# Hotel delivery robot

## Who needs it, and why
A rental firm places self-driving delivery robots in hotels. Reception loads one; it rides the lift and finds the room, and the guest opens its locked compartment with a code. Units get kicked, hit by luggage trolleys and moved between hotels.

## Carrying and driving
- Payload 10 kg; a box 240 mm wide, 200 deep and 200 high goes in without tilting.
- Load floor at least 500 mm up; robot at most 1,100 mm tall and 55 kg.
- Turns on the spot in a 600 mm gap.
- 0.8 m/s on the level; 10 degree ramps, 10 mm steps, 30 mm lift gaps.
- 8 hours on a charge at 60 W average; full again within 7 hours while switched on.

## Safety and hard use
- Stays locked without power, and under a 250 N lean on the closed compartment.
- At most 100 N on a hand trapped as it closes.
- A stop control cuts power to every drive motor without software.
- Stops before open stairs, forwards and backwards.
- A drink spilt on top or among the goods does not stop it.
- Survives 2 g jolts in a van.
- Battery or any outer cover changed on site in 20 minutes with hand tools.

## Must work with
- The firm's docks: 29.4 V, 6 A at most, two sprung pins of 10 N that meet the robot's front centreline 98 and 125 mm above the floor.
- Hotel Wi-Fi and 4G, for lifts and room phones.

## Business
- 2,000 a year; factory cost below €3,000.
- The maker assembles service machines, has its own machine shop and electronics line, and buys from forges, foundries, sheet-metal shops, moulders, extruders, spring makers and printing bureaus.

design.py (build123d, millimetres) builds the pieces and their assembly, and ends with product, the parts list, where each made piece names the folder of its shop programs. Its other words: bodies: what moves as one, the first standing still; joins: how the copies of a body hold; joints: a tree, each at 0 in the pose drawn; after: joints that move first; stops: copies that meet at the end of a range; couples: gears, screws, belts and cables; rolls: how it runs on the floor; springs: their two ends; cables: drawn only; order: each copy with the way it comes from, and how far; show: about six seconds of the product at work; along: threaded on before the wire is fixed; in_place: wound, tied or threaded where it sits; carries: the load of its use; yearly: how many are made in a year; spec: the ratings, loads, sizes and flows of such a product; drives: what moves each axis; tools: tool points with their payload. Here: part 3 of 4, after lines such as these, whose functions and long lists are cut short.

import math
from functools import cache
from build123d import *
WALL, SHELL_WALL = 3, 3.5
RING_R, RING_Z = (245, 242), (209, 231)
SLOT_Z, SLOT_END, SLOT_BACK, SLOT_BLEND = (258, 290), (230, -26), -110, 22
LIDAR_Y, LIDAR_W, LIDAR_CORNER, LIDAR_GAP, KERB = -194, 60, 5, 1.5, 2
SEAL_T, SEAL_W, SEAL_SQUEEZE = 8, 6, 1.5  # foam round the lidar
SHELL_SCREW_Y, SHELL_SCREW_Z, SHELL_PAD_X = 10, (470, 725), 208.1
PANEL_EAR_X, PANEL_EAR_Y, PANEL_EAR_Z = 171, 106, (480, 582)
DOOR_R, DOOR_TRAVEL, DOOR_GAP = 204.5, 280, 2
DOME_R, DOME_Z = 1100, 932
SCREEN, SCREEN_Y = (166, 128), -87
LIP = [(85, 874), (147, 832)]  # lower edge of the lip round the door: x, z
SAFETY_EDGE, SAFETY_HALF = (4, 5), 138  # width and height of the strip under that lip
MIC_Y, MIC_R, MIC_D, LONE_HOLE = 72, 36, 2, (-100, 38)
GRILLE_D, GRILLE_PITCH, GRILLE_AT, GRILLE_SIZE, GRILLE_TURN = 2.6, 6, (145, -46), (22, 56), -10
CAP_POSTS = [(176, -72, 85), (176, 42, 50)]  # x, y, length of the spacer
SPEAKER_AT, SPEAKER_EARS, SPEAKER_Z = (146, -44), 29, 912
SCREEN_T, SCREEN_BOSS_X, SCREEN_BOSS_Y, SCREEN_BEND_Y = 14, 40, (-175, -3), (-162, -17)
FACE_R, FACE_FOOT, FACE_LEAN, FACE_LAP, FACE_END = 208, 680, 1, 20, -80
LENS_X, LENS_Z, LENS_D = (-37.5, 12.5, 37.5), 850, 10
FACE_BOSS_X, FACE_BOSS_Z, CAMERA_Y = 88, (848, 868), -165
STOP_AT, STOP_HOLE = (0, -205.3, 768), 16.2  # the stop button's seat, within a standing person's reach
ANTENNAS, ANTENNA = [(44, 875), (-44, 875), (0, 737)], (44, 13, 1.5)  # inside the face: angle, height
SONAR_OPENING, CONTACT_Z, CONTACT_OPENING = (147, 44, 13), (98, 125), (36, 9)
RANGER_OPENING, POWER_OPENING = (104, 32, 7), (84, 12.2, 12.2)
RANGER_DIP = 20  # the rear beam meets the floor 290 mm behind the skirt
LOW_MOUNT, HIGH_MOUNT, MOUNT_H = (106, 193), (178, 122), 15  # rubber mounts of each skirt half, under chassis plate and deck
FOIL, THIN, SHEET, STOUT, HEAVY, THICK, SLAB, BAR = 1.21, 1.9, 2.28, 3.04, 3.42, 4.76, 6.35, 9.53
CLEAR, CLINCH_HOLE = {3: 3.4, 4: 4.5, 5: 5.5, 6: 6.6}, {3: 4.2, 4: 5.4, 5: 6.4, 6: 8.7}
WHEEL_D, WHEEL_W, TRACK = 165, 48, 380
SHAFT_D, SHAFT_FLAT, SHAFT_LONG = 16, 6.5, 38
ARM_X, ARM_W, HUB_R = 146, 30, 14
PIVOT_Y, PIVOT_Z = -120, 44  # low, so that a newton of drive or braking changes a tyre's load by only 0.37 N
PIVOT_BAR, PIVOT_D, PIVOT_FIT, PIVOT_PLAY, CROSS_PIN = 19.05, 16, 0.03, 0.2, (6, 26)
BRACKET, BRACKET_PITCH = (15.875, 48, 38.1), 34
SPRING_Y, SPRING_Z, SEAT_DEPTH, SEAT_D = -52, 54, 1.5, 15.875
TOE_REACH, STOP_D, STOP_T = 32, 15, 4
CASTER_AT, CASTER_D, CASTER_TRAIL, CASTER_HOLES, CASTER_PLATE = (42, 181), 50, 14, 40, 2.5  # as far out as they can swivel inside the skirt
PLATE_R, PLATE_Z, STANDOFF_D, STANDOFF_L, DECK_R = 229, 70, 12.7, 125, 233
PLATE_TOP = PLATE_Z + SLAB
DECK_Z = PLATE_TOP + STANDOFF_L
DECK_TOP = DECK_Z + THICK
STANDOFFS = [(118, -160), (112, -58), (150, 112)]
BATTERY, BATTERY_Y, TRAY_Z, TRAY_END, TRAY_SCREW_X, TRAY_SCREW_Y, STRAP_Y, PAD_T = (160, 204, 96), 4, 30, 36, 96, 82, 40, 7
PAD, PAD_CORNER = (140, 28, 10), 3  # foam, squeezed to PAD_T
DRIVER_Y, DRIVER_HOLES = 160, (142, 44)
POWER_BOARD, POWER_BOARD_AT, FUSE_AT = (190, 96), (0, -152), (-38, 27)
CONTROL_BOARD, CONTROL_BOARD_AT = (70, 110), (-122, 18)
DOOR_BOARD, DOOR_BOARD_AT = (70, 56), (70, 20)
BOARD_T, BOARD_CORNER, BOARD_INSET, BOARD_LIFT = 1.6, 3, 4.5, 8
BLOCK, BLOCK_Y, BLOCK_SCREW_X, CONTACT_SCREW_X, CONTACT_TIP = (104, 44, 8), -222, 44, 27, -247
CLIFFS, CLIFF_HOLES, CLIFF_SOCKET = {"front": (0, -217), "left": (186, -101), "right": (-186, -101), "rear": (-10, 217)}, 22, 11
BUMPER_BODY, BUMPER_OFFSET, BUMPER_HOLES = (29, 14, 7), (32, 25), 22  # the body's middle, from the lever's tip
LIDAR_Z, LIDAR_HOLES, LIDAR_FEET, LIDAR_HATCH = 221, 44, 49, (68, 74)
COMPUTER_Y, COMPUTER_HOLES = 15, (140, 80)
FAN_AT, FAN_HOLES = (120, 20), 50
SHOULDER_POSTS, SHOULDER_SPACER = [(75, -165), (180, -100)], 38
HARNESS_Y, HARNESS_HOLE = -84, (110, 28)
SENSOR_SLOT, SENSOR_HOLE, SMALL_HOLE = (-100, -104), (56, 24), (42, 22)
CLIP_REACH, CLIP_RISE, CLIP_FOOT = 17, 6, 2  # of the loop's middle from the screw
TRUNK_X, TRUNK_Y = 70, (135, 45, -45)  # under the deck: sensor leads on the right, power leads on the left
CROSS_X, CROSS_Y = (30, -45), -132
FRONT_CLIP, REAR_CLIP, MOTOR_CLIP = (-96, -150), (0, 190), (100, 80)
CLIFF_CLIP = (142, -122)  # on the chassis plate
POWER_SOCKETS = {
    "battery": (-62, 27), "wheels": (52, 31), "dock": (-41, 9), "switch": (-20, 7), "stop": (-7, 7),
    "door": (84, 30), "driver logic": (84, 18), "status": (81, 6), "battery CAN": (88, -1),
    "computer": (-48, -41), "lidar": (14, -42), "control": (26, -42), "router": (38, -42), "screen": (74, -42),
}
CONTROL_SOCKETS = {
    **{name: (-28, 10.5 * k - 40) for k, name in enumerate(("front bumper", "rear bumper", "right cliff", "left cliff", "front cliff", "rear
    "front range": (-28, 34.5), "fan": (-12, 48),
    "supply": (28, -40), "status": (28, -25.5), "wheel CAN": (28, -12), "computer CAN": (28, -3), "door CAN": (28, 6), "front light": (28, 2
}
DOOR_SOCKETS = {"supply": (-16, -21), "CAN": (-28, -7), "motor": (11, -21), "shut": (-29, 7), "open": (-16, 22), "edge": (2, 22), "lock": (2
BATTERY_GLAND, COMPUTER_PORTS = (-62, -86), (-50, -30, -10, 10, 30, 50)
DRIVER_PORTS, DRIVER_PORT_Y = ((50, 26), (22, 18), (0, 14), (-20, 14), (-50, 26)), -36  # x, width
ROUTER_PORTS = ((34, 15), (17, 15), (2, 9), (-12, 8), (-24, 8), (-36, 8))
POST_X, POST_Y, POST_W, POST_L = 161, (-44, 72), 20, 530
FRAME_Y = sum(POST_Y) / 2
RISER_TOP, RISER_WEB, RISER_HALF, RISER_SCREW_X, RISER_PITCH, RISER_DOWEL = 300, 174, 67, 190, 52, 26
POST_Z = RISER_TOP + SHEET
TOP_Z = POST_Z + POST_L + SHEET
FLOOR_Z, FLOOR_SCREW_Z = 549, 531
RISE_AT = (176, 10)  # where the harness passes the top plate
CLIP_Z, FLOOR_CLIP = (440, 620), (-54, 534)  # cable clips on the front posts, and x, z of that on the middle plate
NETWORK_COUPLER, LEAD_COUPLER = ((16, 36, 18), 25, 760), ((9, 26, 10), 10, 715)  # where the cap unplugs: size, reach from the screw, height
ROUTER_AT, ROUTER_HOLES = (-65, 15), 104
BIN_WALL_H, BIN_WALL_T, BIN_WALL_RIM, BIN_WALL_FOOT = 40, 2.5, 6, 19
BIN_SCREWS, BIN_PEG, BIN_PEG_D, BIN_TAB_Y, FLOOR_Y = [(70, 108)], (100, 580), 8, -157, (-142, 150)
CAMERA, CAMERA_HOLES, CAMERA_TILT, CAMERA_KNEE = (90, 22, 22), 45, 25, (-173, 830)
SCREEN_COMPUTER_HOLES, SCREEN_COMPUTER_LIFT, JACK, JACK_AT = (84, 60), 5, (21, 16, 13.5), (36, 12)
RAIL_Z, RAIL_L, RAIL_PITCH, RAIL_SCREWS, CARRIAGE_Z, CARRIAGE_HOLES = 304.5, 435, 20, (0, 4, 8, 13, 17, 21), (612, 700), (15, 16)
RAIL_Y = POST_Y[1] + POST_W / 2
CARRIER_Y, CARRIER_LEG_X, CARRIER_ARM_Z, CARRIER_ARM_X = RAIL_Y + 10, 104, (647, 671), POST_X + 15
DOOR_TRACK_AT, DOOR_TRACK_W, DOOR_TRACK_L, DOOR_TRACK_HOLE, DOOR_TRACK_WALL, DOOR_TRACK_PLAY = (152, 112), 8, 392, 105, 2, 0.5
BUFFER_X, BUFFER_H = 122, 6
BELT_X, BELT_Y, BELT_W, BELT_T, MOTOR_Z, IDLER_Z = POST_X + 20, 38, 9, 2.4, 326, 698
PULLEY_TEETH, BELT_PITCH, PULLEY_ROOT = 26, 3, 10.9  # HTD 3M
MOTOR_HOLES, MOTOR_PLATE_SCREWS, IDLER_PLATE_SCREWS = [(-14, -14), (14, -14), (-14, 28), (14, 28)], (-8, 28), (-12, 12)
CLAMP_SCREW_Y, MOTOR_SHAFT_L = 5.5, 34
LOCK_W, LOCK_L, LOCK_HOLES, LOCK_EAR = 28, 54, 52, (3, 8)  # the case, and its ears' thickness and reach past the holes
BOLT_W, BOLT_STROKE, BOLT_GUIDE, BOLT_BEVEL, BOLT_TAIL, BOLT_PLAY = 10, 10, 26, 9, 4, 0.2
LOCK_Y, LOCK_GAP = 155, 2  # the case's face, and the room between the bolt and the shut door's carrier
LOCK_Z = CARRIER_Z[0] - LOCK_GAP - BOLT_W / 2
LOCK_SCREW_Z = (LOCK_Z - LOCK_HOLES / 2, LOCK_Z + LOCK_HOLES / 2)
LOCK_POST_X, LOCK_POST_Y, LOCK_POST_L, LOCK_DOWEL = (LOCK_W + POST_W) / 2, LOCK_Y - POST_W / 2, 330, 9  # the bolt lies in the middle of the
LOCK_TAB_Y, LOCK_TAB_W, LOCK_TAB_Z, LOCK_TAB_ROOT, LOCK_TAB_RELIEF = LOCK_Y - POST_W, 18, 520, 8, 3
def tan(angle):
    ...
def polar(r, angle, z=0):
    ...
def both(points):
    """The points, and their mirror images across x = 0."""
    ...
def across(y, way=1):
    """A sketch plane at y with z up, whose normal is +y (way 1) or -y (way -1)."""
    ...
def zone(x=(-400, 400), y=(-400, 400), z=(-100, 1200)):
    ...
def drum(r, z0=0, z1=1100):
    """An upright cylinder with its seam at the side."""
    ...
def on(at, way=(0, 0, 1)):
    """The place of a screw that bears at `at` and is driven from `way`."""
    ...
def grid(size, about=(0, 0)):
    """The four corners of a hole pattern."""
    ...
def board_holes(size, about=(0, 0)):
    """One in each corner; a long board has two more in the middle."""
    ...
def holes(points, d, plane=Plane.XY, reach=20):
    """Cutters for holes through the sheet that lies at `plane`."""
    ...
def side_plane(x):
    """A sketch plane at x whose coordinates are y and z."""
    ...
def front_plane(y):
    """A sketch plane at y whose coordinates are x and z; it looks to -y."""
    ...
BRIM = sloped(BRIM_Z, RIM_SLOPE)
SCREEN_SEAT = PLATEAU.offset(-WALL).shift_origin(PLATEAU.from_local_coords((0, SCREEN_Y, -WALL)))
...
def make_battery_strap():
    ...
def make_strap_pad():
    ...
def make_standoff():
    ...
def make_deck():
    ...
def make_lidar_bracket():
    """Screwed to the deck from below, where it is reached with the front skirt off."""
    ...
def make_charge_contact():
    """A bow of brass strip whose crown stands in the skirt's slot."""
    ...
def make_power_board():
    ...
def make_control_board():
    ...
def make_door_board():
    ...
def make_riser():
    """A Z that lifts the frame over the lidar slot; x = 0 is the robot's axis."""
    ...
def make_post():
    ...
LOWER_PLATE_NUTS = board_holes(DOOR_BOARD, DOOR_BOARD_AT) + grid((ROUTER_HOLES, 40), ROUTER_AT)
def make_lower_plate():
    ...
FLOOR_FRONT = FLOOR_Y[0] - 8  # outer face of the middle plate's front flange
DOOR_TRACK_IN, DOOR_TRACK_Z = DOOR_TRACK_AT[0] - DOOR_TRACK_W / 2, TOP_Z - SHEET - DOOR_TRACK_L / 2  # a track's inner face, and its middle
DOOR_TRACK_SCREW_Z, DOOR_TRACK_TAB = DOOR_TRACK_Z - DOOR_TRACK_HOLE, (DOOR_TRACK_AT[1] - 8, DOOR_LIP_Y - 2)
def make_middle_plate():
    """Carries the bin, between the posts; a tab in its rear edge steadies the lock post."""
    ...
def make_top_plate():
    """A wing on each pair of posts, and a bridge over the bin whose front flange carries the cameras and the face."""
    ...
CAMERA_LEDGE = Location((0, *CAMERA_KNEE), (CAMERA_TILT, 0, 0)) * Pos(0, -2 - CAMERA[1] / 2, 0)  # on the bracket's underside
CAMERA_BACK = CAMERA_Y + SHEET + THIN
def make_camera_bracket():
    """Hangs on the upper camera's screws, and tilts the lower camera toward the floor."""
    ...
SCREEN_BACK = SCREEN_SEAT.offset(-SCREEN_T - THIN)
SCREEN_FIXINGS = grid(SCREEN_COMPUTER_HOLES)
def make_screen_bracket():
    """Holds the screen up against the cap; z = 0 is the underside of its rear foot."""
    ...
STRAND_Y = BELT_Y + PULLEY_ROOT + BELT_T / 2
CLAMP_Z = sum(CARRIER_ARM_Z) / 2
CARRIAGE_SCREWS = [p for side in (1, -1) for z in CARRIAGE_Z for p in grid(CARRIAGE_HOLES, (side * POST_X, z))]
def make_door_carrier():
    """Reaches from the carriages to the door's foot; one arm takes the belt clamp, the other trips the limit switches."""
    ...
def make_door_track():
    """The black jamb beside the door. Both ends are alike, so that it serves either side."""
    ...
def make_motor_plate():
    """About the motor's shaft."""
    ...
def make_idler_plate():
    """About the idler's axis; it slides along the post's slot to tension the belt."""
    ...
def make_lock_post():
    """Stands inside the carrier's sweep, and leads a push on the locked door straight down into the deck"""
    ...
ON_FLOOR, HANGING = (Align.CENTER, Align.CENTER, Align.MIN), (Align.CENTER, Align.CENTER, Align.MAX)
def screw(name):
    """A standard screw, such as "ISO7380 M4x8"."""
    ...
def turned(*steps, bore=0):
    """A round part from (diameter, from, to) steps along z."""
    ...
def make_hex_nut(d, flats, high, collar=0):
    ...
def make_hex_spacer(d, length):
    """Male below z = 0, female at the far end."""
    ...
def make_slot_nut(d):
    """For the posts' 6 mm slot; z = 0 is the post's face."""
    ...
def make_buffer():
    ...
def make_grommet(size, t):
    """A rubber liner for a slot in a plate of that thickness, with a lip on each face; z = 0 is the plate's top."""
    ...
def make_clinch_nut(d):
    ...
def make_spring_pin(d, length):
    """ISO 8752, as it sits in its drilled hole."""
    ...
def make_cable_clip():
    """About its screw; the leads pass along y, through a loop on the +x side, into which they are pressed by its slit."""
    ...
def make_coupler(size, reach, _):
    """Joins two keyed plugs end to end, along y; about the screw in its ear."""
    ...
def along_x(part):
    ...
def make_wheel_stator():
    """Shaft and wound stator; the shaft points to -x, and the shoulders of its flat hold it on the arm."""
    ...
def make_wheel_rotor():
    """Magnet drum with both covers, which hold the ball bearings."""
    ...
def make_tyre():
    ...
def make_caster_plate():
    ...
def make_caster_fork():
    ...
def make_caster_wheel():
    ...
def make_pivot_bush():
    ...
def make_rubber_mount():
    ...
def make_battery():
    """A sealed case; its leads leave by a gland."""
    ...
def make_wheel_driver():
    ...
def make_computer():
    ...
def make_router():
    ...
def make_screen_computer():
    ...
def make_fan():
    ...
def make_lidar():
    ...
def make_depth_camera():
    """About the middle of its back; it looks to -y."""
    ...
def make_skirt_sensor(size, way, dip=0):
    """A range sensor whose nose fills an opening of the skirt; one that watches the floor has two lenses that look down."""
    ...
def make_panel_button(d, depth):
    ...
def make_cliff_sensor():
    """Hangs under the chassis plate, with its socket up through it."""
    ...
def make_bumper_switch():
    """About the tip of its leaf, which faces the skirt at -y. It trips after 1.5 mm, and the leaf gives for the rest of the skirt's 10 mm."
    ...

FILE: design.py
def make_light_strip():
    low, high = sum(RING_Z) / 2 - 6, sum(RING_Z) / 2 + 4
    with BuildPart() as strip:
        with BuildSketch(Plane.XZ.rotated((0, 0, -178))):
            Polygon(*((channel_wall(z) + out, z) for z, out in ((low, 0.02), (low, 2), (high, 2), (high, 0.02))), align=None)
        revolve(axis=Axis.Z, revolution_arc=176)
    return strip.part


def make_touch_screen():
    with BuildPart() as screen:
        with BuildSketch():
            RectangleRounded(SCREEN[0] + 12, SCREEN[1] + 10, 3)
        extrude(amount=-SCREEN_T)
        add(holes(SCREEN_FIXINGS, 3, Plane.XY.offset(-SCREEN_T), 7), mode=Mode.SUBTRACT)  # tapped, for its computer
    return screen.part


def make_speaker():
    with BuildPart() as speaker:
        with BuildSketch():
            SlotOverall(2 * SPEAKER_EARS + 8, 9)
            Circle(21)
        extrude(amount=-2)
        add(turned((40, 0, 5), (24, -12, -2)))
        with Locations((0, 0, 5)):
            Cone(6, 17, 4, align=HANGING, mode=Mode.SUBTRACT)
        add(holes(both([(SPEAKER_EARS, 0)]), 3.2), mode=Mode.SUBTRACT)
    return speaker.part


def dome_inside(under_it=0):
    """The room under the dome, about a point of its inside."""
    r = DOME_R - WALL - 0.02
    return Solid.make_sphere(r - under_it, Plane((0, 0, -r), x_dir=(0, 0, -1), z_dir=(1, 0, 0)))


def dome_pad(outline, thick):
    """A flat unit whose foam tape follows the inside of the dome."""
    with BuildPart() as pad:
        extrude(Pos(0, 0, 1) * outline, amount=-thick - 1)
        add(dome_inside(), mode=Mode.INTERSECT)
    return pad.part


def make_microphone_array():
    return dome_pad(Circle(MIC_R + 5), 5)


def make_grille_membrane():
    """Keeps a spill on the cap out of the body."""
    with BuildSketch() as outline:
        SlotOverall(2 * GRILLE_SIZE[1] + 8, 2 * GRILLE_SIZE[0] + 2, rotation=90)
    with BuildPart() as film:
        add(dome_pad(outline.sketch, 3))
        add(dome_inside(0.4), mode=Mode.SUBTRACT)
    return film.part


def make_antenna():
    """Follows the inside of the face; about the face's axis."""
    with BuildPart() as antenna:
        with BuildSketch(Plane.XZ):
            RectangleRounded(*ANTENNA[:2], 2)
        extrude(amount=FACE_R)
        add(drum(FACE_R - WALL - 0.02, -20, 20) - drum(FACE_R - WALL - ANTENNA[2], -20, 20), mode=Mode.INTERSECT)
    return antenna.part


def make_safety_edge():
    """A soft switch strip under the cap's lip: a finger that the rising door lifts against it reverses the door."""
    with BuildPart() as strip:
        extrude(Pos(0, 0, LIP[1][1] - 20) * (notch_outline(SAFETY_EDGE[0]) - notch_outline()), amount=80)
        add(lip_cutter() - lip_cutter().translate((0, 0, -SAFETY_EDGE[1])), mode=Mode.INTERSECT)
        add(zone(x=(-SAFETY_HALF, SAFETY_HALF), y=(0, 200)), mode=Mode.INTERSECT)
    return strip.part

def make_door_rail():
    """MGN9, standing on its lower end, with its back at y = 0."""
    with BuildPart() as rail:
        with BuildSketch():
            Rectangle(9, 6.5, align=(Align.CENTER, Align.MIN))
            with Locations(both([(4.5, 4.4)])):
                Circle(1, mode=Mode.SUBTRACT)
        extrude(amount=RAIL_L)
        spots = [(0, 7.5 + k * RAIL_PITCH) for k in range(RAIL_L // RAIL_PITCH + 1)]
        add(holes(spots, 3.5, Plane.XZ) + holes(spots, 6, front_plane(6.5), 3.5), mode=Mode.SUBTRACT)
    return rail.part


def make_carriage():
    with BuildPart() as carriage:
        with BuildSketch():
            with Locations((0, 6)):
                Rectangle(20, 8)
            with Locations((0, 3.3)):
                Rectangle(9.1, 6.6, mode=Mode.SUBTRACT)
            with Locations(both([(4.5, 4.4)])):
                Circle(0.97)
        extrude(amount=20, both=True)
        add(holes(grid(CARRIAGE_HOLES), 3, front_plane(10), 3.5), mode=Mode.SUBTRACT)
    return carriage.part


def make_door_motor():
    """Worm gearbox, motor and encoder, about the output shaft on the mounting face; the shaft points to +x."""
    with BuildPart() as motor:
        with BuildSketch(Plane.YZ):
            with Locations((0, 8)):
                RectangleRounded(40, 58, 4)
        extrude(amount=-28)
        add(Pos(-14, 0, 0) * turned((26, 37, 92), (20, 92, 102)))
        add(holes([(0, 0)], 8.06, Plane.YZ, 16) + holes(MOTOR_HOLES, 4, Plane.YZ, 8), mode=Mode.SUBTRACT)
    return motor.part


def make_door_motor_shaft():
    with BuildPart() as shaft:
        add(along_x(turned((8, -15.9, MOTOR_SHAFT_L))))
        add(zone(x=(MOTOR_SHAFT_L - 12, MOTOR_SHAFT_L), z=(3, 9)), mode=Mode.SUBTRACT)
    return shaft.part


PULLEY_HALF, CLUTCH_SLEEVE, CLUTCH_END, SET_SCREW_X = BELT_W / 2 + 1.3, 12, 16, 20


def pulley_rim():
    return along_x(turned((30, -PULLEY_HALF, 0.8 - PULLEY_HALF), (2 * PULLEY_ROOT, -PULLEY_HALF, PULLEY_HALF), (30, PULLEY_HALF - 0.8, PULLEY_HALF)))


def make_drive_pulley():
    with BuildPart() as pulley:
        add(pulley_rim() - along_x(turned((CLUTCH_SLEEVE, -9, 9))))
    return pulley.part


def make_slip_clutch():
    """Carries the drive pulley, and slips at twice the motor's pull: it guards worm and belt, and lets a hand move the door once its bolt is drawn."""
    with BuildPart() as clutch:
        add(along_x(turned((CLUTCH_SLEEVE, -PULLEY_HALF, PULLEY_HALF), (26, PULLEY_HALF, CLUTCH_END), (20, CLUTCH_END, SET_SCREW_X + 4), bore=8)))
        add(Pos(SET_SCREW_X, 0, 0) * drum(2, 0, 12), mode=Mode.SUBTRACT)
    return clutch.part


def make_idler_pulley():
    with BuildPart() as pulley:
        add(pulley_rim() - along_x(turned((12.06, -9, 9))))
    return pulley.part


IDLER_NECK, IDLER_END = BELT_X - POST_X - POST_W / 2 - SHEET, PULLEY_HALF + 1.2


def make_idler_sleeve():
    with BuildPart() as sleeve:
        add(along_x(turned((14, -IDLER_NECK, -PULLEY_HALF - 0.3), (12, -IDLER_NECK, IDLER_END), (14, PULLEY_HALF + 0.3, IDLER_END), bore=5.1)))
    return sleeve.part


def make_door_belt():
    with BuildPart() as belt:
        with BuildSketch(Plane.YZ):
            SlotCenterToCenter(IDLER_Z - MOTOR_Z, 2 * (PULLEY_ROOT + BELT_T), rotation=90)
            SlotCenterToCenter(IDLER_Z - MOTOR_Z, 2 * PULLEY_ROOT, rotation=90, mode=Mode.SUBTRACT)
        extrude(amount=BELT_W / 2, both=True)
    return belt.part


CLAMP_T = 13


def make_belt_clamp():
    """Its toothed slot opens toward the carrier's arm, at x = 0."""
    with BuildPart() as clamp:
        Box(CLAMP_T, 2 * CLAMP_SCREW_Y + 7, 20, align=(Align.MIN, Align.CENTER, Align.CENTER))
        Box(BELT_X + BELT_W / 2 + 0.2 - CARRIER_ARM_X, BELT_T, 20, align=(Align.MIN, Align.CENTER, Align.CENTER), mode=Mode.SUBTRACT)
        add(holes(both([(CLAMP_SCREW_Y, 0)]), CLEAR[3], Plane.YZ), mode=Mode.SUBTRACT)
    return clamp.part


def make_door_lock():
    """Solenoid case, about the middle of the face that the bolt leaves toward +y; its ears, at +x, lie on the lock post"""
    thick, reach = LOCK_EAR
    with BuildPart() as lock:
        with BuildSketch(front_plane(0)):
            RectangleRounded(LOCK_W, LOCK_W, 2)
        extrude(amount=LOCK_L)
        with BuildSketch(side_plane(LOCK_W / 2)):
            with Locations((-POST_W / 2, 0)):
                RectangleRounded(POST_W, LOCK_HOLES + 2 * reach, 3)
                with GridLocations(0, LOCK_HOLES, 1, 2):
                    Circle(CLEAR[5] / 2, mode=Mode.SUBTRACT)
        extrude(amount=-thick)
        with BuildSketch(front_plane(0)):
            Rectangle(BOLT_W + BOLT_PLAY, BOLT_W + BOLT_PLAY)
        extrude(amount=BOLT_GUIDE + BOLT_STROKE, mode=Mode.SUBTRACT)
        add(holes([(0, 0)], BOLT_TAIL + BOLT_PLAY, front_plane(0), LOCK_L), mode=Mode.SUBTRACT)
    return lock.part


def make_lock_bolt():
    """Its spring holds it out under the carrier's web. The bevel lets the rising door latch without power; the knob draws it by hand, with the rear shell off"""
    half = BOLT_W / 2
    with BuildPart() as bolt:
        with BuildSketch(Plane.YZ):
            Polygon((-BOLT_GUIDE, -half), (BOLT_STROKE - BOLT_BEVEL, -half), (BOLT_STROKE, BOLT_BEVEL - half), (BOLT_STROKE, half), (-BOLT_GUIDE, half), align=None)
        extrude(amount=half, both=True)
        add(front_plane(0) * turned((BOLT_TAIL, BOLT_GUIDE, LOCK_L), (8, LOCK_L, LOCK_L + 10), (16, LOCK_L + 10, LOCK_L + 13)))
    return bolt.part


SWITCH_REACH = 17


def make_limit_switch():
    """Lies flat on the post, about its screw; it senses away from the post, at SWITCH_REACH along x."""
    with BuildPart() as switch:
        with Locations((-5, 0, 0)):
            Box(SWITCH_REACH + 10, 10, 3, align=(Align.MIN, Align.CENTER, Align.MIN))
        with Locations((4, 0, 0)):
            Box(SWITCH_REACH + 1, 10, 6, align=(Align.MIN, Align.CENTER, Align.MIN))
        add(holes([(0, 0)], CLEAR[3]), mode=Mode.SUBTRACT)
    return switch.part


# ================================================================ where things go
SIDES = (1, -1)  # the robot's left (+x), then its right
POST_IN, POST_OUT = POST_X - POST_W / 2, POST_X + POST_W / 2
BOARDS = [(POWER_BOARD, POWER_BOARD_AT, PLATE_TOP), (CONTROL_BOARD, CONTROL_BOARD_AT, DECK_TOP), (DOOR_BOARD, DOOR_BOARD_AT, POST_Z)]
UPPER_CAMERA, LOWER_CAMERA = Pos(0, CAMERA_Y, LENS_Z), CAMERA_LEDGE * Pos(0, CAMERA[1] / 2, -CAMERA[2] / 2)
SCREEN_COMPUTER = Location(SCREEN_BACK) * Rot(0, 180, 0)
ANTENNA_PLACES = [Location(FACE_AXIS) * Pos(0, 0, z - FACE_FOOT) * Rot(0, 0, angle) for angle, z in ANTENNAS]
SWITCH_Z = (CARRIER_ARM_Z[1] - 5 + SWITCH_REACH, CARRIER_ARM_Z[0] + 5 - SWITCH_REACH - DOOR_TRAVEL)  # the flag covers each head only at its end of the travel
SWITCHES = [Location(Plane((-POST_OUT, POST_Y[1], z), x_dir=way, z_dir=RIGHT)) for z, way in zip(SWITCH_Z, (DOWN, UP))]
RAIL_HOLES = [(side * POST_X, RAIL_Z + 7.5 + k * RAIL_PITCH) for side in SIDES for k in RAIL_SCREWS]
DRIVE_PLATE_Z = [MOTOR_Z + z for z in MOTOR_PLATE_SCREWS] + [IDLER_Z + z for z in IDLER_PLATE_SCREWS]
LOCK_PLACE = Pos(0, LOCK_Y, LOCK_Z)
SHELL_NUTS = [on((side * (SHELL_PAD_X - SHEET), way * SHELL_SCREW_Y, z), (-side, 0, 0)) for z in SHELL_SCREW_Z for side in SIDES for way in SIDES]


def on_post(side, z):
    """The place of a clip or coupler on the outside of a front post."""
    return Location(Plane((side * POST_OUT, POST_Y[0], z), x_dir=BACK, z_dir=(side, 0, 0)))


POST_CLIPS = [on_post(side, z) for side in SIDES for z in CLIP_Z]
CLIPS = [*POST_CLIPS, Location(Plane((FLOOR_CLIP[0], FLOOR_FRONT, FLOOR_CLIP[1]), x_dir=RIGHT, z_dir=FRONT)), *PLATE_CLIPS, *DECK_CLIPS]
COUPLERS = [*(on_post(side, LEAD_COUPLER[2]) for side in SIDES), on_post(-1, NETWORK_COUPLER[2])]


def half_turn(side):
    return Rot(0, 0, 90 - 90 * side)


def at_height(points, z, way=UP):
    return [on((*p[:2], z), way) for p in points]


def in_slot(at, way):
    """The place of a slot nut, lengthwise in an upright slot."""
    return Location(Plane(at, x_dir=Vector(UP).cross(Vector(way)), z_dir=way))


def under_dome(x, y):
    centre = Vector(0, 0, DOME_Z) - BRIM.z_dir * DOME_R
    r = DOME_R - WALL - 0.02
    way = Vector(x, y - centre.Y, math.sqrt(r * r - x * x - (y - centre.Y) ** 2)) / r
    return Location(Plane(centre + way * r, x_dir=Vector(BACK).cross(way), z_dir=way))


# Every machine screw and set screw has a locking patch on its thread.
SCREWS = {
    "Caster screw": ("ISO7380 M5x8", at_height([p for at in CASTERS for p in grid((CASTER_HOLES, CASTER_HOLES), at)], PLATE_Z - CASTER_PLATE, DOWN)),
    "Bracket screw": ("ISO7380 M6x20", at_height(BRACKET_SCREWS, PLATE_TOP)),
    "Clamp screw": ("ISO4762 M6x20", at_height([(side * ARM_X + x, y) for side in SIDES for x, y in clamp_holes()], AXLE_Z + SHAFT_D / 2 + BAR)),
    "Tray screw": ("ISO7380 M4x8", at_height(TRAY_SCREWS, PLATE_Z - THIN, DOWN)),
    "Strap screw": ("ISO7380 M4x8", at_height(STRAP_SCREWS, PLATE_TOP + THIN)),
    "Driver screw": ("ISO7380 M4x8", at_height(grid(DRIVER_HOLES, (0, DRIVER_Y)), PLATE_TOP + 2)),
    "Block screw": ("TAPPING 3.5x13", [on((side * BLOCK_SCREW_X, BLOCK_Y + WALL, BLOCK_Z), BACK) for side in SIDES]),
    "Contact screw": ("TAPPING 2.9x9.5", [on((x, BLOCK_Y - FOIL, z), FRONT) for x, z in both([(CONTACT_SCREW_X, z) for z in CONTACT_Z])]),
    "Cliff sensor screw": ("ISO7380 M3x6", at_height(CLIFF_SCREWS, PLATE_Z - 2, DOWN)),
    "Board screw": ("ISO7380 M3x6", [at for size, about, z in BOARDS for at in at_height(board_holes(size, about), z + BOARD_LIFT + BOARD_T)]),
    "Standoff screw": ("ISO4762 M6x16", at_height(both(STANDOFFS), PLATE_Z, DOWN)),
    "Deck screw": ("ISO7380 M6x16", at_height(DECK_SCREWS, DECK_TOP)),
    "Bumper switch screw": ("ISO7380 M3x12", at_height(PLATE_BUMPER_SCREWS, PLATE_TOP + BUMPER_BODY[2]) + at_height(DECK_BUMPER_SCREWS, DECK_Z - BUMPER_BODY[2], DOWN)),
    "Ring screw": ("ISO7380 M4x8", at_height(RING_LUGS, DECK_TOP + WALL)),
    "Lidar screw": ("ISO7380 M3x6", at_height(grid((LIDAR_HOLES, 30), (0, LIDAR_Y)), LIDAR_Z - THIN, DOWN)),
    "Lidar bracket screw": ("ISO7380 M4x6", at_height(LIDAR_SCREWS, DECK_Z - THIN, DOWN)),
    "Computer screw": ("ISO7380 M4x6", at_height(grid(COMPUTER_HOLES, (0, COMPUTER_Y)), DECK_TOP + 2)),
    "Fan screw": ("ISO7380 M4x20", at_height(grid((FAN_HOLES, FAN_HOLES), FAN_AT), DECK_TOP + 15)),
    "Shoulder screw": ("ISO7380 M4x10", at_height(SHOULDER_SEATS, DECK_Z, DOWN)),
    "Skirt screw": ("ISO7380 M4x8", [on((x, y, z - 2.82), DOWN) for x, y, z in MOUNT_FEET]),
    "Riser screw": ("ISO4762 M6x12", at_height(RISER_SCREWS, DECK_TOP + STOUT)),
    "Post screw": ("ISO7380 M5x16", at_height(POSTS, RISER_TOP - STOUT, DOWN)),
    "Top plate screw": ("ISO7380 M5x12", at_height(POSTS, TOP_Z)),
    "Middle plate screw": ("ISO7380 M5x12", [on((side * (POST_IN - SHEET), y, FLOOR_SCREW_Z), (-side, 0, 0)) for side in SIDES for y in POST_Y]),
    "Router screw": ("ISO7380 M3x6", at_height(grid((ROUTER_HOLES, 40), ROUTER_AT), POST_Z + 2)),
    "Rail screw": ("ISO4762 M3x8", [on((x, RAIL_Y + 3, z), BACK) for x, z in RAIL_HOLES]),
    "Carriage screw": ("ISO7380 M3x6", [on((x, CARRIER_Y + HEAVY, z), BACK) for x, z in CARRIAGE_SCREWS]),
    "Motor screw": ("ISO7380 M4x8", [on((POST_OUT + SHEET, BELT_Y + y, MOTOR_Z + z), LEFT) for y, z in MOTOR_HOLES]),
    "Drive plate screw": ("ISO7380 M5x8", [on((POST_OUT + SHEET, POST_Y[1], z), LEFT) for z in DRIVE_PLATE_Z]),
    "Idler screw": ("ISO4762 M5x20", [on((BELT_X + IDLER_END, BELT_Y, IDLER_Z), LEFT)]),
    "Belt clamp screw": ("ISO4762 M3x16", [on((CARRIER_ARM_X + CLAMP_T, STRAND_Y + k * CLAMP_SCREW_Y, CLAMP_Z), LEFT) for k in SIDES]),
    "Limit switch screw": ("ISO7380 M3x8", [at * Pos(0, 0, 3) for at in SWITCHES]),
    "Lock screw": ("ISO7380 M5x12", [on((LOCK_POST_X - POST_W / 2 - LOCK_EAR[0], LOCK_POST_Y, z), RIGHT) for z in LOCK_SCREW_Z]),
    "Lock post screw": ("ISO7380 M5x16", at_height([(LOCK_POST_X, LOCK_POST_Y)], DECK_Z, DOWN)),
    "Lock tab screw": ("ISO7380 M5x8", [on((LOCK_POST_X, LOCK_TAB_Y - SHEET, LOCK_TAB_Z), FRONT)]),
    "Upper camera screw": ("ISO7380 M3x8", [on((side * CAMERA_HOLES / 2, CAMERA_BACK, LENS_Z), BACK) for side in SIDES]),
    "Lower camera screw": ("ISO7380 M3x6", [CAMERA_LEDGE * Pos(side * CAMERA_HOLES / 2, 0, THIN) for side in SIDES]),
    "Clip screw": ("ISO7380 M3x6", [at * Pos(0, 0, CLIP_FOOT) for at in CLIPS]),
    "Coupler screw": ("ISO7380 M3x6", [at * Pos(0, 0, CLIP_FOOT) for at in COUPLERS]),
    "Face screw": ("ISO7380 M4x8", [on((x, CAMERA_Y - WALL, z), FRONT) for x, z in both([(FACE_BOSS_X, z) for z in FACE_BOSS_Z])]),
    "Bin screw": ("ISO7380 M4x12", at_height(both(BIN_SCREWS), FLOOR_Z + WALL + BIN_WALL_T + 0.06)),
    "Screen computer screw": ("ISO7380 M3x12", [SCREEN_COMPUTER * Pos(x, y, SCREEN_COMPUTER_LIFT + BOARD_T) for x, y in SCREEN_FIXINGS]),
    "Screen bracket screw": ("TAPPING 2.9x9.5", [on((x, y, z - THIN), DOWN) for x, y, z in SCREEN_SEATS]),
    "Speaker screw": ("TAPPING 2.9x9.5", at_height(SPEAKER_SEATS, SPEAKER_Z - 2, DOWN)),
    "Cap screw": ("ISO7380 M4x10", at_height(CAP_SEATS, TOP_Z - SHEET, DOWN)),
    "Door screw": ("ISO7380 M4x8", [on((x, y + WALL, z), BACK) for x, y, z in DOOR_SEATS]),
    "Upper track screw": ("ISO7380 M4x12", at_height(both([DOOR_TRACK_AT]), TOP_Z)),
    "Lower track screw": ("ISO7380 M4x14", [on((side * (DOOR_TRACK_IN + DOOR_TRACK_W), DOOR_TRACK_AT[1], DOOR_TRACK_SCREW_Z), (side, 0, 0)) for side in SIDES]),
    "Panel screw": ("TAPPING 2.9x13", [on((x, PANEL_EAR_Y - WALL, z), FRONT) for x, z in both([(PANEL_EAR_X, z) for z in PANEL_EAR_Z])]),
    "Shell screw": ("ISO10642 M4x10", [Location(seat) for seat in shell_screws(-1) + shell_screws(1)]),
}


def screws(name):
    standard, places = SCREWS[name]
    return [at * screw(standard) for at in places]


if __name__ == "__main__":
    arm, clamp_plate, bracket, bush, cross_pin = make_swing_arm(), make_clamp_plate(), make_pivot_bracket(), make_pivot_bush(), make_spring_pin(*CROSS_PIN)
    stator, rotor, tyre = make_wheel_stator(), make_wheel_rotor(), make_tyre()
    spring, seat, stop, pad = make_suspension_spring(), make_spring_seat(), make_rubber_stop(), make_strap_pad()
    caster_plate, caster_fork, caster_wheel = make_caster_plate(), make_caster_fork(), make_caster_wheel()
    standoff, mount, contact, cliff, bumper = make_standoff(), make_rubber_mount(), make_charge_contact(), make_cliff_sensor(), make_bumper_switch()
    diffuser, light, strip, riser, post = make_light_diffuser(), make_light_strip(), make_side_strip(), make_riser(), make_post()
    rail, carriage, buffer, switch, camera = make_door_rail(), make_carriage(), make_buffer(), make_limit_switch(), make_depth_camera()
    speaker, antenna, membrane, door_track = make_speaker(), make_antenna(), make_grille_membrane(), make_door_track()
    top_grommet, cable_clip, lead_coupler = make_grommet(SMALL_HOLE, SHEET), make_cable_clip(), make_coupler(*LEAD_COUPLER)
    insert, clinch_nut, dowel = turned((5, -8, 0), bore=4), {d: make_clinch_nut(d) for d in CLINCH_HOLE}, make_spring_pin(6, 10)
    slot_nut, small_slot_nut, board_spacer = make_slot_nut(5), make_slot_nut(3), make_hex_spacer(3, BOARD_LIFT)
    shoulder_spacer, long_spacer, short_spacer = (make_hex_spacer(4, length) for length in (SHOULDER_SPACER, CAP_POSTS[0][2], CAP_POSTS[1][2]))
    wheels = [Pos(side * TRACK / 2, 0, AXLE_Z) * half_turn(side) for side in SIDES]
    power_seat = (0, button_seat(POWER_OPENING[0]), POWER_OPENING[0])

    assembly = Compound(children=[
        Pos(0, 0, PLATE_Z) * make_chassis_plate(),  # Chassis plate-1
        *[Pos(side * BRACKET_X, PIVOT_Y, PLATE_Z) * half_turn(side) * bracket for side in SIDES],  # Pivot bracket
        *[Pos(side * ARM_X, 0, AXLE_Z) * arm for side in SIDES],  # Swing arm
        *[on((side * (BRACKET_X + BRACKET[0] / 2), PIVOT_Y, PIVOT_Z), (side, 0, 0)) * bush for side in SIDES],  # Pivot bush
        Location(Plane((0, PIVOT_Y, PIVOT_Z), x_dir=UP, z_dir=LEFT)) * make_pivot_shaft(),  # Pivot shaft-1
        *[Pos(side * ARM_X, PIVOT_Y, PIVOT_Z - CROSS_PIN[1] / 2) * cross_pin for side in SIDES],  # Cross pin
        *[Pos(side * ARM_X, 0, AXLE_Z + SHAFT_D / 2) * clamp_plate for side in SIDES],  # Clamp plate
        *[at * stator for at in wheels],  # Wheel stator
        *[at * rotor for at in wheels],  # Wheel rotor
        *[at * tyre for at in wheels],  # Tyre
        *[Pos(side * ARM_X, SPRING_Y, SPRING_Z) * spring for side in SIDES],  # Suspension spring
        *[Pos(side * ARM_X, SPRING_Y, DECK_Z) * seat for side in SIDES],  # Spring seat
        *[Pos(side * ARM_X, y, z - STOP_T) * stop for y, z in ((PIVOT_Y - TOE_REACH, PLATE_Z), (SPRING_Y, DECK_Z - SEAT_L)) for side in SIDES],  # Rubber stop
        *[Pos(x, y, PLATE_Z) * caster_plate for x, y in CASTERS],  # Caster plate
        *[Pos(x, y, PLATE_Z) * caster_fork for x, y in CASTERS],  # Caster fork
        *[Pos(x, y + CASTER_TRAIL, CASTER_D / 2) * caster_wheel for x, y in CASTERS],  # Caster wheel
        Pos(0, BATTERY_Y, TRAY_Z) * make_battery_tray(),  # Battery tray-1
        Pos(0, BATTERY_Y, BATTERY_Z) * make_battery(),  # Battery-1
        Pos(0, STRAP_Y, PLATE_TOP) * make_battery_strap(),  # Battery strap-1
        Pos(0, STRAP_Y, BATTERY_Z + BATTERY[2] + PAD_T - PAD[2]) * pad,  # Strap pad-1
        Location(across(BATTERY_Y + BATTERY[1] / 2 + PAD_T, -1)) * Pos(0, TRAY_Z + TRAY_END - PAD[1] / 2 - 1, 0) * pad,  # Strap pad-2
        Location(across(BATTERY_Y - BATTERY[1] / 2 - PAD_T)) * Pos(0, TRAY_Z + TRAY_END - PAD[1] / 2 - 1, 0) * pad,  # Strap pad-3
        Pos(0, DRIVER_Y, PLATE_TOP) * make_wheel_driver(),  # Wheel driver-1
        *[at * board_spacer for size, about, z in BOARDS for at in at_height(board_holes(size, about), z)],  # Board spacer
        Pos(*POWER_BOARD_AT, PLATE_TOP + BOARD_LIFT) * make_power_board(),  # Power board-1
        Pos(0, BLOCK_Y, BLOCK_Z) * make_contact_block(),  # Contact block-1
        *[Location(front_plane(BLOCK_Y)) * Pos(0, z, 0) * contact for z in CONTACT_Z],  # Charge contact
        *[Pos(x, y, PLATE_Z) * cliff for x, y in CLIFFS.values()],  # Cliff sensor
        *[Pos(x, y, z + MOUNT_H) * mount for x, y, z in MOUNT_FEET],  # Rubber mount
        *[Pos(x, y, PLATE_TOP) * standoff for x, y in both(STANDOFFS)],  # Standoff
        Pos(0, 0, DECK_Z) * make_deck(),  # Deck-1
        *[at * clinch_nut[6] for at in at_height(RISER_SCREWS, DECK_Z, DOWN)],  # Riser nut
        *[Pos(x, y, DECK_Z) * dowel for x, y in DOWELS],  # Dowel
        Pos(0, HARNESS_Y, DECK_TOP) * make_grommet(HARNESS_HOLE, THICK),  # Deck grommet-1
        Pos(0, HARNESS_Y, POST_Z) * make_grommet(HARNESS_HOLE, SHEET),  # Frame grommet-1
        *[at * bumper for at in BUMPERS],  # Bumper switch
        Pos(0, COMPUTER_Y, DECK_TOP) * make_computer(),  # Navigation computer-1
        Pos(*FAN_AT, DECK_TOP) * make_fan(),  # Fan-1
        Pos(*CONTROL_BOARD_AT, DECK_TOP + BOARD_LIFT) * make_control_board(),  # Control board-1
        Pos(0, LIDAR_Y, DECK_Z - THIN) * make_lidar_bracket(),  # Lidar bracket-1
        Pos(0, LIDAR_Y, LIDAR_Z) * make_lidar(),  # Lidar-1
        *[half_turn(side) * diffuser for side in SIDES],  # Light diffuser
        *[half_turn(side) * light for side in SIDES],  # Light strip
        Location() * make_shoulder_cover(),  # Shoulder cover-1
        Pos(0, LIDAR_Y, SLOT_Z[0] - WALL - SEAL_T) * make_lidar_seal(),  # Lidar seal-1
        *[on(at, DOWN) * insert for at in SHOULDER_SEATS + CAP_SEATS],  # Insert
        *[on(at, DOWN) * shoulder_spacer for at in SHOULDER_SEATS],  # Shoulder spacer
        Location() * make_front_skirt(),  # Front skirt-1
        Location() * make_rear_skirt(),  # Rear skirt-1
        Location() * make_skirt_sensor(SONAR_OPENING, -1),  # Front ultrasonic sensor-1
        Location() * make_skirt_sensor(RANGER_OPENING, 1, RANGER_DIP),  # Rear range sensor-1
        on(STOP_AT, FRONT) * make_panel_button(16, 28),  # Stop button-1
        on(STOP_AT, FRONT) * Pos(0, 0, -WALL - 3.5) * make_hex_nut(16, 19, 3),  # Stop button nut-1
        on(power_seat, BACK) * make_panel_button(12, 20),  # Power button-1

        on(power_seat, BACK) * Pos(0, 0, -WALL - 3.5) * make_hex_nut(12, 14, 3),  # Power button nut-1
        *[Pos(0, FRAME_Y, DECK_TOP) * half_turn(side) * riser for side in SIDES],  # Riser
        Pos(0, 0, RISER_TOP) * make_lower_plate(),  # Lower plate-1
        *[Pos(x, y, POST_Z) * post for x, y in POSTS],  # Post
        Pos(0, 0, FLOOR_Z - SHEET) * make_middle_plate(),  # Middle plate-1
        Pos(0, 0, TOP_Z - SHEET) * make_top_plate(),  # Top plate-1
        *[Pos(x, y, TOP_Z) * Rot(0, 0, 90) * top_grommet for x, y in both([RISE_AT])],  # Top grommet
        Pos(*SENSOR_SLOT, DECK_TOP) * make_grommet(SENSOR_HOLE, THICK),  # Sensor grommet-1
        *[in_slot((side * POST_IN, y, FLOOR_SCREW_Z), (-side, 0, 0)) * slot_nut for side in SIDES for y in POST_Y],  # Slot nut M5
        *[in_slot((POST_OUT, POST_Y[1], z), LEFT) * slot_nut for z in DRIVE_PLATE_Z],  # Slot nut M5
        *[in_slot((LOCK_POST_X - POST_W / 2, LOCK_POST_Y, z), RIGHT) * slot_nut for z in LOCK_SCREW_Z],  # Slot nut M5
        in_slot((LOCK_POST_X, LOCK_TAB_Y, LOCK_TAB_Z), FRONT) * slot_nut,  # Slot nut M5-11
        *[in_slot((x, RAIL_Y, z), BACK) * small_slot_nut for x, z in RAIL_HOLES],  # Slot nut M3
        *[in_slot((-POST_OUT, POST_Y[1], z), RIGHT) * small_slot_nut for z in SWITCH_Z],  # Slot nut M3
        *[at * small_slot_nut for at in POST_CLIPS + COUPLERS],  # Slot nut M3
        *[at * cable_clip for at in CLIPS],  # Cable clip
        *[at * lead_coupler for at in COUPLERS[:2]],  # Lead coupler
        COUPLERS[2] * make_coupler(*NETWORK_COUPLER),  # Network coupler-1
        *[at * clinch_nut[3] for at in at_height(LOWER_PLATE_NUTS, RISER_TOP, DOWN)],  # Board nut
        on((FLOOR_CLIP[0], FLOOR_FRONT + SHEET, FLOOR_CLIP[1]), BACK) * clinch_nut[3],  # Clip nut-1
        *[at * clinch_nut[4] for at in at_height(both(BIN_SCREWS), FLOOR_Z - SHEET, DOWN)],  # Bin nut
        *[at * clinch_nut[4] for at in SHELL_NUTS],  # Shell nut
        *[on((x, CAMERA_Y + SHEET, z), BACK) * clinch_nut[4] for x, z in both([(FACE_BOSS_X, z) for z in FACE_BOSS_Z])],  # Face nut
        *[on((side * (DOOR_TRACK_IN - SHEET), DOOR_TRACK_AT[1], DOOR_TRACK_SCREW_Z), (-side, 0, 0)) * clinch_nut[4] for side in SIDES],  # Track nut
        Pos(*DOOR_BOARD_AT, POST_Z + BOARD_LIFT) * make_door_board(),  # Door board-1
        Pos(*ROUTER_AT, POST_Z) * make_router(),  # Router-1
        *[Pos(side * POST_X, RAIL_Y, RAIL_Z) * rail for side in SIDES],  # Door rail
        *[Pos(side * POST_X, RAIL_Y, z) * carriage for side in SIDES for z in CARRIAGE_Z],  # Carriage
        Location() * make_door_carrier(),  # Door carrier-1
        *[on((side * BUFFER_X, CARRIER_Y + HEAVY / 2, z), way) * buffer for z, way in ((FLOOR_Z - SHEET, UP), (DECK_TOP, DOWN)) for side in SIDES],  # Door buffer
        Location(side_plane(POST_OUT)) * Pos(BELT_Y, MOTOR_Z, 0) * make_motor_plate(),  # Motor plate-1
        Location(side_plane(POST_OUT)) * Pos(BELT_Y, IDLER_Z, 0) * make_idler_plate(),  # Idler plate-1
        Pos(POST_OUT, BELT_Y, MOTOR_Z) * make_door_motor(),  # Door motor-1
        Pos(POST_OUT, BELT_Y, MOTOR_Z) * make_door_motor_shaft(),  # Door motor shaft-1
        Pos(BELT_X, BELT_Y, MOTOR_Z) * make_drive_pulley(),  # Drive pulley-1
        Pos(BELT_X, BELT_Y, MOTOR_Z) * make_slip_clutch(),  # Slip clutch-1
        Pos(BELT_X + SET_SCREW_X, BELT_Y, MOTOR_Z + 9) * turned((4, -6, 0)),  # Pulley set screw-1
        Pos(BELT_X, BELT_Y, IDLER_Z) * make_idler_pulley(),  # Idler pulley-1
        Pos(BELT_X, BELT_Y, IDLER_Z) * make_idler_sleeve(),  # Idler sleeve-1
        on((POST_OUT, BELT_Y, IDLER_Z), RIGHT) * clinch_nut[5],  # Idler nut-1
        Pos(BELT_X, BELT_Y, (MOTOR_Z + IDLER_Z) / 2) * make_door_belt(),  # Door belt-1
        Pos(CARRIER_ARM_X, STRAND_Y, CLAMP_Z) * make_belt_clamp(),  # Belt clamp-1
        *[at * switch for at in SWITCHES],  # Limit switch
        Pos(LOCK_POST_X, LOCK_POST_Y, DECK_TOP) * make_lock_post(),  # Lock post-1
        LOCK_PLACE * make_door_lock(),  # Door lock-1
        LOCK_PLACE * make_lock_bolt(),  # Lock bolt-1
        Location() * make_camera_bracket(),  # Camera bracket-1
        UPPER_CAMERA * camera,  # Depth camera-1
        LOWER_CAMERA * camera,  # Depth camera-2
        Location() * make_face_panel(),  # Face panel-1
        Location() * make_sensor_window(),  # Sensor window-1
        BIN_PLACE * make_bin(),  # Bin-1
        BIN_PLACE * make_bin_wall(),  # Bin wall-1
        Location() * make_top_cap(),  # Top cap-1
        *[on(at, DOWN) * long_spacer for at in CAP_SEATS[:2]],  # Long cap spacer
        *[on(at, DOWN) * short_spacer for at in CAP_SEATS[2:]],  # Short cap spacer
        Location(SCREEN_SEAT) * make_touch_screen(),  # Touch screen-1
        Pos(0, 0, SCREEN_FEET_Z[1] - THIN) * make_screen_bracket(),  # Screen bracket-1
        SCREEN_COMPUTER * make_screen_computer(),  # Screen computer-1
        *[Pos(x, y, SPEAKER_Z) * speaker for x, y in both([SPEAKER_AT])],  # Speaker
        under_dome(0, MIC_Y) * make_microphone_array(),  # Microphone array-1
        *[at * antenna for at in ANTENNA_PLACES],  # Antenna
        Location() * make_safety_edge(),  # Safety edge-1
        *[under_dome(side * GRILLE_AT[0], GRILLE_AT[1]) * Rot(0, 0, side * GRILLE_TURN) * membrane for side in SIDES],  # Grille membrane
        Location() * make_cargo_door(),  # Cargo door-1
        *[Pos(side * DOOR_TRACK_AT[0], DOOR_TRACK_AT[1], DOOR_TRACK_Z) * Rot(0, 90 - 90 * side, 0) * door_track for side in SIDES],  # Door track
        Location() * make_front_shell(),  # Front shell-1
        Location() * make_rear_shell(),  # Rear shell-1
        Location() * make_lower_panel(),  # Lower panel-1
        *[half_turn(side) * strip for side in SIDES],  # Side strip
        *screws("Caster screw"),  # Caster screw
        *screws("Bracket screw"),  # Bracket screw
        *screws("Clamp screw"),  # Clamp screw
        *screws("Tray screw"),  # Tray screw
        *screws("Strap screw"),  # Strap screw
        *screws("Driver screw"),  # Driver screw
        *screws("Block screw"),  # Block screw
        *screws("Contact screw"),  # Contact screw
        *screws("Cliff sensor screw"),  # Cliff sensor screw
        *screws("Board screw"),  # Board screw
        *screws("Standoff screw"),  # Standoff screw
        *screws("Deck screw"),  # Deck screw
        *screws("Bumper switch screw"),  # Bumper switch screw
        *screws("Ring screw"),  # Ring screw
        *screws("Lidar screw"),  # Lidar screw
        *screws("Lidar bracket screw"),  # Lidar bracket screw
        *screws("Computer screw"),  # Computer screw
        *screws("Fan screw"),  # Fan screw
        *screws("Shoulder screw"),  # Shoulder screw
        *screws("Skirt screw"),  # Skirt screw
        *screws("Riser screw"),  # Riser screw
        *screws("Post screw"),  # Post screw
        *screws("Top plate screw"),  # Top plate screw
        *screws("Middle plate screw"),  # Middle plate screw
        *screws("Router screw"),  # Router screw
        *screws("Rail screw"),  # Rail screw
        *screws("Carriage screw"),  # Carriage screw
        *screws("Motor screw"),  # Motor screw
        *screws("Drive plate screw"),  # Drive plate screw
        *screws("Idler screw"),  # Idler screw
        *screws("Belt clamp screw"),  # Belt clamp screw
        *screws("Limit switch screw"),  # Limit switch screw
        *screws("Lock screw"),  # Lock screw
        *screws("Lock post screw"),  # Lock post screw
        *screws("Lock tab screw"),  # Lock tab screw
        *screws("Upper camera screw"),  # Upper camera screw
        *screws("Lower camera screw"),  # Lower camera screw
        *screws("Clip screw"),  # Clip screw
        *screws("Coupler screw"),  # Coupler screw
        *screws("Face screw"),  # Face screw
        *screws("Bin screw"),  # Bin screw
        *screws("Screen computer screw"),  # Screen computer screw
        *screws("Screen bracket screw"),  # Screen bracket screw
        *screws("Speaker screw"),  # Speaker screw
        *screws("Cap screw"),  # Cap screw
        *screws("Door screw"),  # Door screw
        *screws("Upper track screw"),  # Upper track screw
        *screws("Lower track screw"),  # Lower track screw
        *screws("Panel screw"),  # Panel screw
        *screws("Shell screw"),  # Shell screw
    ])


# ================================================================ product
WHITE, BLACK, ZINC = "white plastic", "black plastic", "zinc steel"
HUB_MOTOR = "6.5 inch brushless servo hub motor 24 V 160 W, 8 N m, with 1400-line encoder"
CASTER = "swivel castor 50 mm, polyurethane, ball race, 300 N"
GUIDE = f"linear ball guide MGN9H, rail {RAIL_L} mm with two carriages"
GEARMOTOR = "worm gear motor 24 V 12 W 50:1, 0.6 N m, self-locking to 4 N m, with Hall encoder"
CLUTCH = f"HTD 3M timing pulley {PULLEY_TEETH} teeth on a friction slip clutch 1.2 N m, bore 8"
LOCK = f"solenoid bolt lock 24 V 8 W, locked by its spring without power, {BOLT_STROKE} mm stroke, holds 1000 N across the bolt, with bolt contact and release knob"
IDLER = f"HTD 3M idler pulley {PULLEY_TEETH} teeth on ball bearings"
PITCH = {3: 0.5, 4: 0.7, 5: 0.8, 12: 1, 16: 1}
PULLEY_R = PULLEY_TEETH * BELT_PITCH / (2 * math.pi)


def made(name, material, finish):
    return name, {"folder": name.lower().replace(" ", "_"), "material": material, "finish": finish}


def bought(name, what, finish=None, grams=None, **more):
    return name, {"bought": what, **({"finish": finish} if finish else {}), **({"grams": grams} if grams else {}), **more}


def thread(d, at, way, depth, male=False):
    return {"male": male, "d": d, "pitch": PITCH[d], "from": list(at), "to": list(Vector(at) + Vector(way) * depth)}


def spacer(name, d, length):
    threads = [thread(d, (0, 0, 0), DOWN, 1.5 * d, True), thread(d, (0, 0, length), DOWN, 2 * d + 0.5)]
    return bought(name, f"hex spacer M{d}x{length} male-female", "brass", material="brass", threads=threads)


def grommet(name, size, t):
    return bought(name, f"rubber slot grommet {size[0]} x {size[1]} for {t:.1f} mm plate", "black rubber", material="rubber")


def copies(name, *numbers):
    """Names of those copies of a piece; of a screw, all if no numbers are given."""
    return [f"{name}-{k}" for k in numbers or range(1, len(SCREWS[name][1]) + 1)]


def first(name, count):
    return copies(name, *range(1, count + 1))


def put(names, way=UP, travel=60):
    return {"put": [names] if isinstance(names, str) else names, "from": list(way), "travel": travel}


def drive(name, *numbers, travel=0):
    """Steps that drive a kind of screw home, one for each direction."""
    standard, places = SCREWS[name]
    ways = {}
    for k in numbers or range(1, len(places) + 1):
        ways.setdefault(tuple(round(c, 4) + 0 for c in Plane(places[k - 1]).z_dir), []).append(f"{name}-{k}")
    return [put(names, way, travel or float(standard.split("x")[1]) + 1) for way, names in ways.items()]


def group(name, base, *steps):
    return {"group": name, "steps": [{"put": base if isinstance(base, list) else [base]}, *steps]}


def board(name, k):
    """Steps for the k-th board: spacers, board, screws."""
    counts = [len(board_holes(size)) for size, _, _ in BOARDS]
    own = range(sum(counts[:k]) + 1, sum(counts[:k + 1]) + 1)
    return [put(copies("Board spacer", *own), UP, 10), put(f"{name}-1", UP, 30), *drive("Board screw", *own)]


def clips(*numbers, way):
    return [put(copies("Cable clip", *numbers), way, 15), *drive("Clip screw", *numbers)]


def wheel_unit(k, side):
    """Steps that put one bracket, and one drive wheel on its arm, on the pivot shaft."""
    out = (side, 0, 0)
    return [
        group(f"bracket {k}", f"Pivot bracket-{k}", put(f"Pivot bush-{k}", out, 15)), put(f"@bracket {k}", out, 60),
        group(
            f"wheel unit {k}", f"Swing arm-{k}", put([f"Wheel stator-{k}", f"Wheel rotor-{k}", f"Tyre-{k}"], UP, 120),
            put(f"Clamp plate-{k}", UP, 20), *drive("Clamp screw", *range(4 * k - 3, 4 * k + 1)),
        ),
        put(f"@wheel unit {k}", out, 50), put(f"Cross pin-{k}", UP, 30),
    ]


def shell_nuts(k):
    """Steps that press four nuts, from the k-th on, into the insides of a plate's two tabs."""
    return [put(copies("Shell nut", k, k + 1), RIGHT, 10), put(copies("Shell nut", k + 2, k + 3), LEFT, 10)]


def hinge(name, on_body, moves, at, axis, **more):
    return {"name": name, "type": "hinge", "on": on_body, "moves": moves, "at": list(at), "axis": list(axis), **more}


HANDS = [(1, 1, "left"), (2, -1, "right")]
FOUR = (1, 2, 3, 4)


# ---------------------------------------------------------------- harness
def cable(d, finish, *corners, starts_on="frame"):
    """A cable along straight runs, bent at four diameters where they meet."""
    points = [Vector(p) for p in corners]
    runs = [b - a for a, b in zip(points, points[1:])]
    room = [run.length * (0.49 if 0 < k < len(runs) - 1 else 0.95) for k, run in enumerate(runs)]
    through = [(points[0], runs[0])]
    for k, (before, after) in enumerate(zip(runs, runs[1:])):
        reach = min(4 * d * tan(before.get_angle(after) / 2) + 1, room[k], room[k + 1])
        through += [(points[k + 1] - before.normalized() * reach, before), (points[k + 1] + after.normalized() * reach, after)]
    through.append((points[-1], runs[-1]))
    return {"d": d, "finish": finish, "through": [[starts_on if k < 2 else "frame", list(p), list(way.normalized())] for k, (p, way) in enumerate(through)]}


def socket(board, name, rise):
    """The way up from a board's socket to the height `rise`."""
    sockets, (_, about, z) = (POWER_SOCKETS, CONTROL_SOCKETS, DOOR_SOCKETS)[board], BOARDS[board]
    x, y = about[0] + sockets[name][0], about[1] + sockets[name][1]
    return [(x, y, z + BOARD_LIFT + BOARD_T), (x, y, rise)]


def upright(x, y, low, high):
    return [(x, y, low), (x, y, high)]


def driver_port(k, rise):
    """The way down into the wheel driver: left motor, supply, CAN, logic supply and stop input, right motor."""
    return upright(DRIVER_PORTS[k][0], DRIVER_Y + DRIVER_PORT_Y, rise, PLATE_TOP + 39)


def computer_port(k, lead=26):
    """The way into the computer: supply, CAN, lidar, router, two cameras."""
    return [(COMPUTER_PORTS[k], COMPUTER_Y - 57 - out, PORT_Z) for out in (lead, 0)]


def router_port(k, lead=26):
    """The way into the router: computer, screen, supply, three antennas."""
    return [(ROUTER_AT[0] + ROUTER_PORTS[k][0], ROUTER_AT[1] - 33 - out, ROUTER_Z) for out in (lead, 0)]


def screen_port(x, y, lead):
    return [(SCREEN_COMPUTER * Pos(x, y, SCREEN_COMPUTER_LIFT + BOARD_T + 7 + out)).position for out in (lead, 0)]


def screen_jack(lead):
    return [(SCREEN_COMPUTER * Pos(JACK_AT[0] + out, JACK_AT[1], SCREEN_COMPUTER_LIFT + BOARD_T + JACK[2] / 2)).position for out in (lead, 0)]


def to_controller(k, name, *corners, d=2.5):
    """A lead from the base, through the k-th place of the deck's small slot, to the control board."""
    x, y, high = SENSOR_SLOT[0] - 18 + 7 * (k // 2), SENSOR_SLOT[1] - 4 + 8 * (k % 2), 230 + 1.7 * k
    return cable(d, SIGNAL, *corners, *upright(x, y, Vector(corners[-1]).Z, high), *socket(CONTROL, name, high)[::-1])


def trunk(side, aside, start=0, rise=0, lead=18):
    """Forward through the clips of one side, from that one on."""
    return [(side * TRUNK_X + aside, y, TRUNK_Z + rise) for y in (TRUNK_Y[start] + lead, TRUNK_Y[-1] - lead)]


def cross_trunk(aside, start=0):
    """Toward the right, through the clips over the power board."""
    return [(x, CROSS_Y + aside, TRUNK_Z) for x in (CROSS_X[start] + 20, CROSS_X[-1] - 28)]


def front_clip(aside):
    return [(FRONT_CLIP[0] + aside, FRONT_CLIP[1] + y, TRUNK_Z) for y in (-22, 14)]


def bumper_lead(k, aside=0, lead=15):
    """Out of the end of the k-th bumper switch."""
    return [(BUMPERS[k] * Pos(BUMPER_OFFSET[0] + BUMPER_BODY[0] / 2 + out, BUMPER_OFFSET[1] + aside, 0)).position for out in (0, lead)]


def climb(corners, z):
    """The corners, and then straight up."""
    return [*corners, (*tuple(corners[-1])[:2], z)]


def cliff_lead(name, rise):
    return upright(*CLIFFS[name], PLATE_TOP - 2, rise)


def side_cliff_lead(name, rise):
    """Away from the tyre, through a clip on the chassis plate, and up beside the power board."""
    side, (x, y), z = math.copysign(1, CLIFFS[name][0]), CLIFF_CLIP, PLATE_TOP + CLIP_RISE
    return climb([*cliff_lead(name, z + 4), (side * (x + 18), y, z), (side * 104, y, z)], rise)


def service_loop(x, y, z, side):
    """A hairpin of slack, with which a skirt stands off while its leads are plugged."""
    inward = y - math.copysign(30, y)
    return [(x, y, z), (x + side * 80, y, z), (x + side * 80, inward, z), (x, inward, z)]


def light_lead(name, way, rise):
    """From a strip's end through the diffuser's notch, and along the top of the deck round the right riser."""
    r, z, x = channel_wall(216) + 1, DECK_TOP + 9 + way, -209 + 2 * way
    start = [polar(r, way * -2 - 90, z), (-r, way * 1.2, z), (x, way * 1.2, z)]
    return cable(2, SIGNAL, *start, (x + 4, -44, z - 5), (-186, -66, z - 5), (-160, -66, z - 5), (-128, -44, rise), *socket(CONTROL, name, rise)[::-1])


def camera_lead(port, place, x):
    plug, y = (place * Pos(-CAMERA[0] / 2 - 4, -7, 0)).position, FLOOR_FRONT - 6
    return cable(
        4, DATA, *computer_port(port, 36)[::-1], (COMPUTER_PORTS[port] - 4, COMPUTER_Y - 93, 330 + 8 * port), (x, y, 360 + 8 * port), (x, y, 570), (x, y - 7, 740), *upright(x, plug.Y, 780, plug.Z), plug,
    )


def down_the_post(side, y, low):
    """Down through the clips of a front post."""
    return upright(side * (POST_OUT + CLIP_RISE), y, CLIP_Z[1] + 30, low)


def coupler_mouth(k, way, lead=24):
    """Out of the upper (1) or lower (-1) mouth of the k-th coupler."""
    size, reach, _ = NETWORK_COUPLER if k == 2 else LEAD_COUPLER
    middle = (COUPLERS[k] * Pos(reach, 0, size[2] / 2)).position
    return [middle + (0, 0, way * out) for out in (size[1] / 4, size[1] / 2 + lead)]


def pigtail(k, aside, top):
    """The cap's end of a lead: up from a coupler, which a hand reaches with the shells off, and through the top plate's grommet."""
    mouth = coupler_mouth(k, 1)[0]
    return [*climb([mouth], TOP_Z - 46), *upright(math.copysign(RISE_AT[0], mouth.X), RISE_AT[1] + aside, TOP_Z - 12, top)]
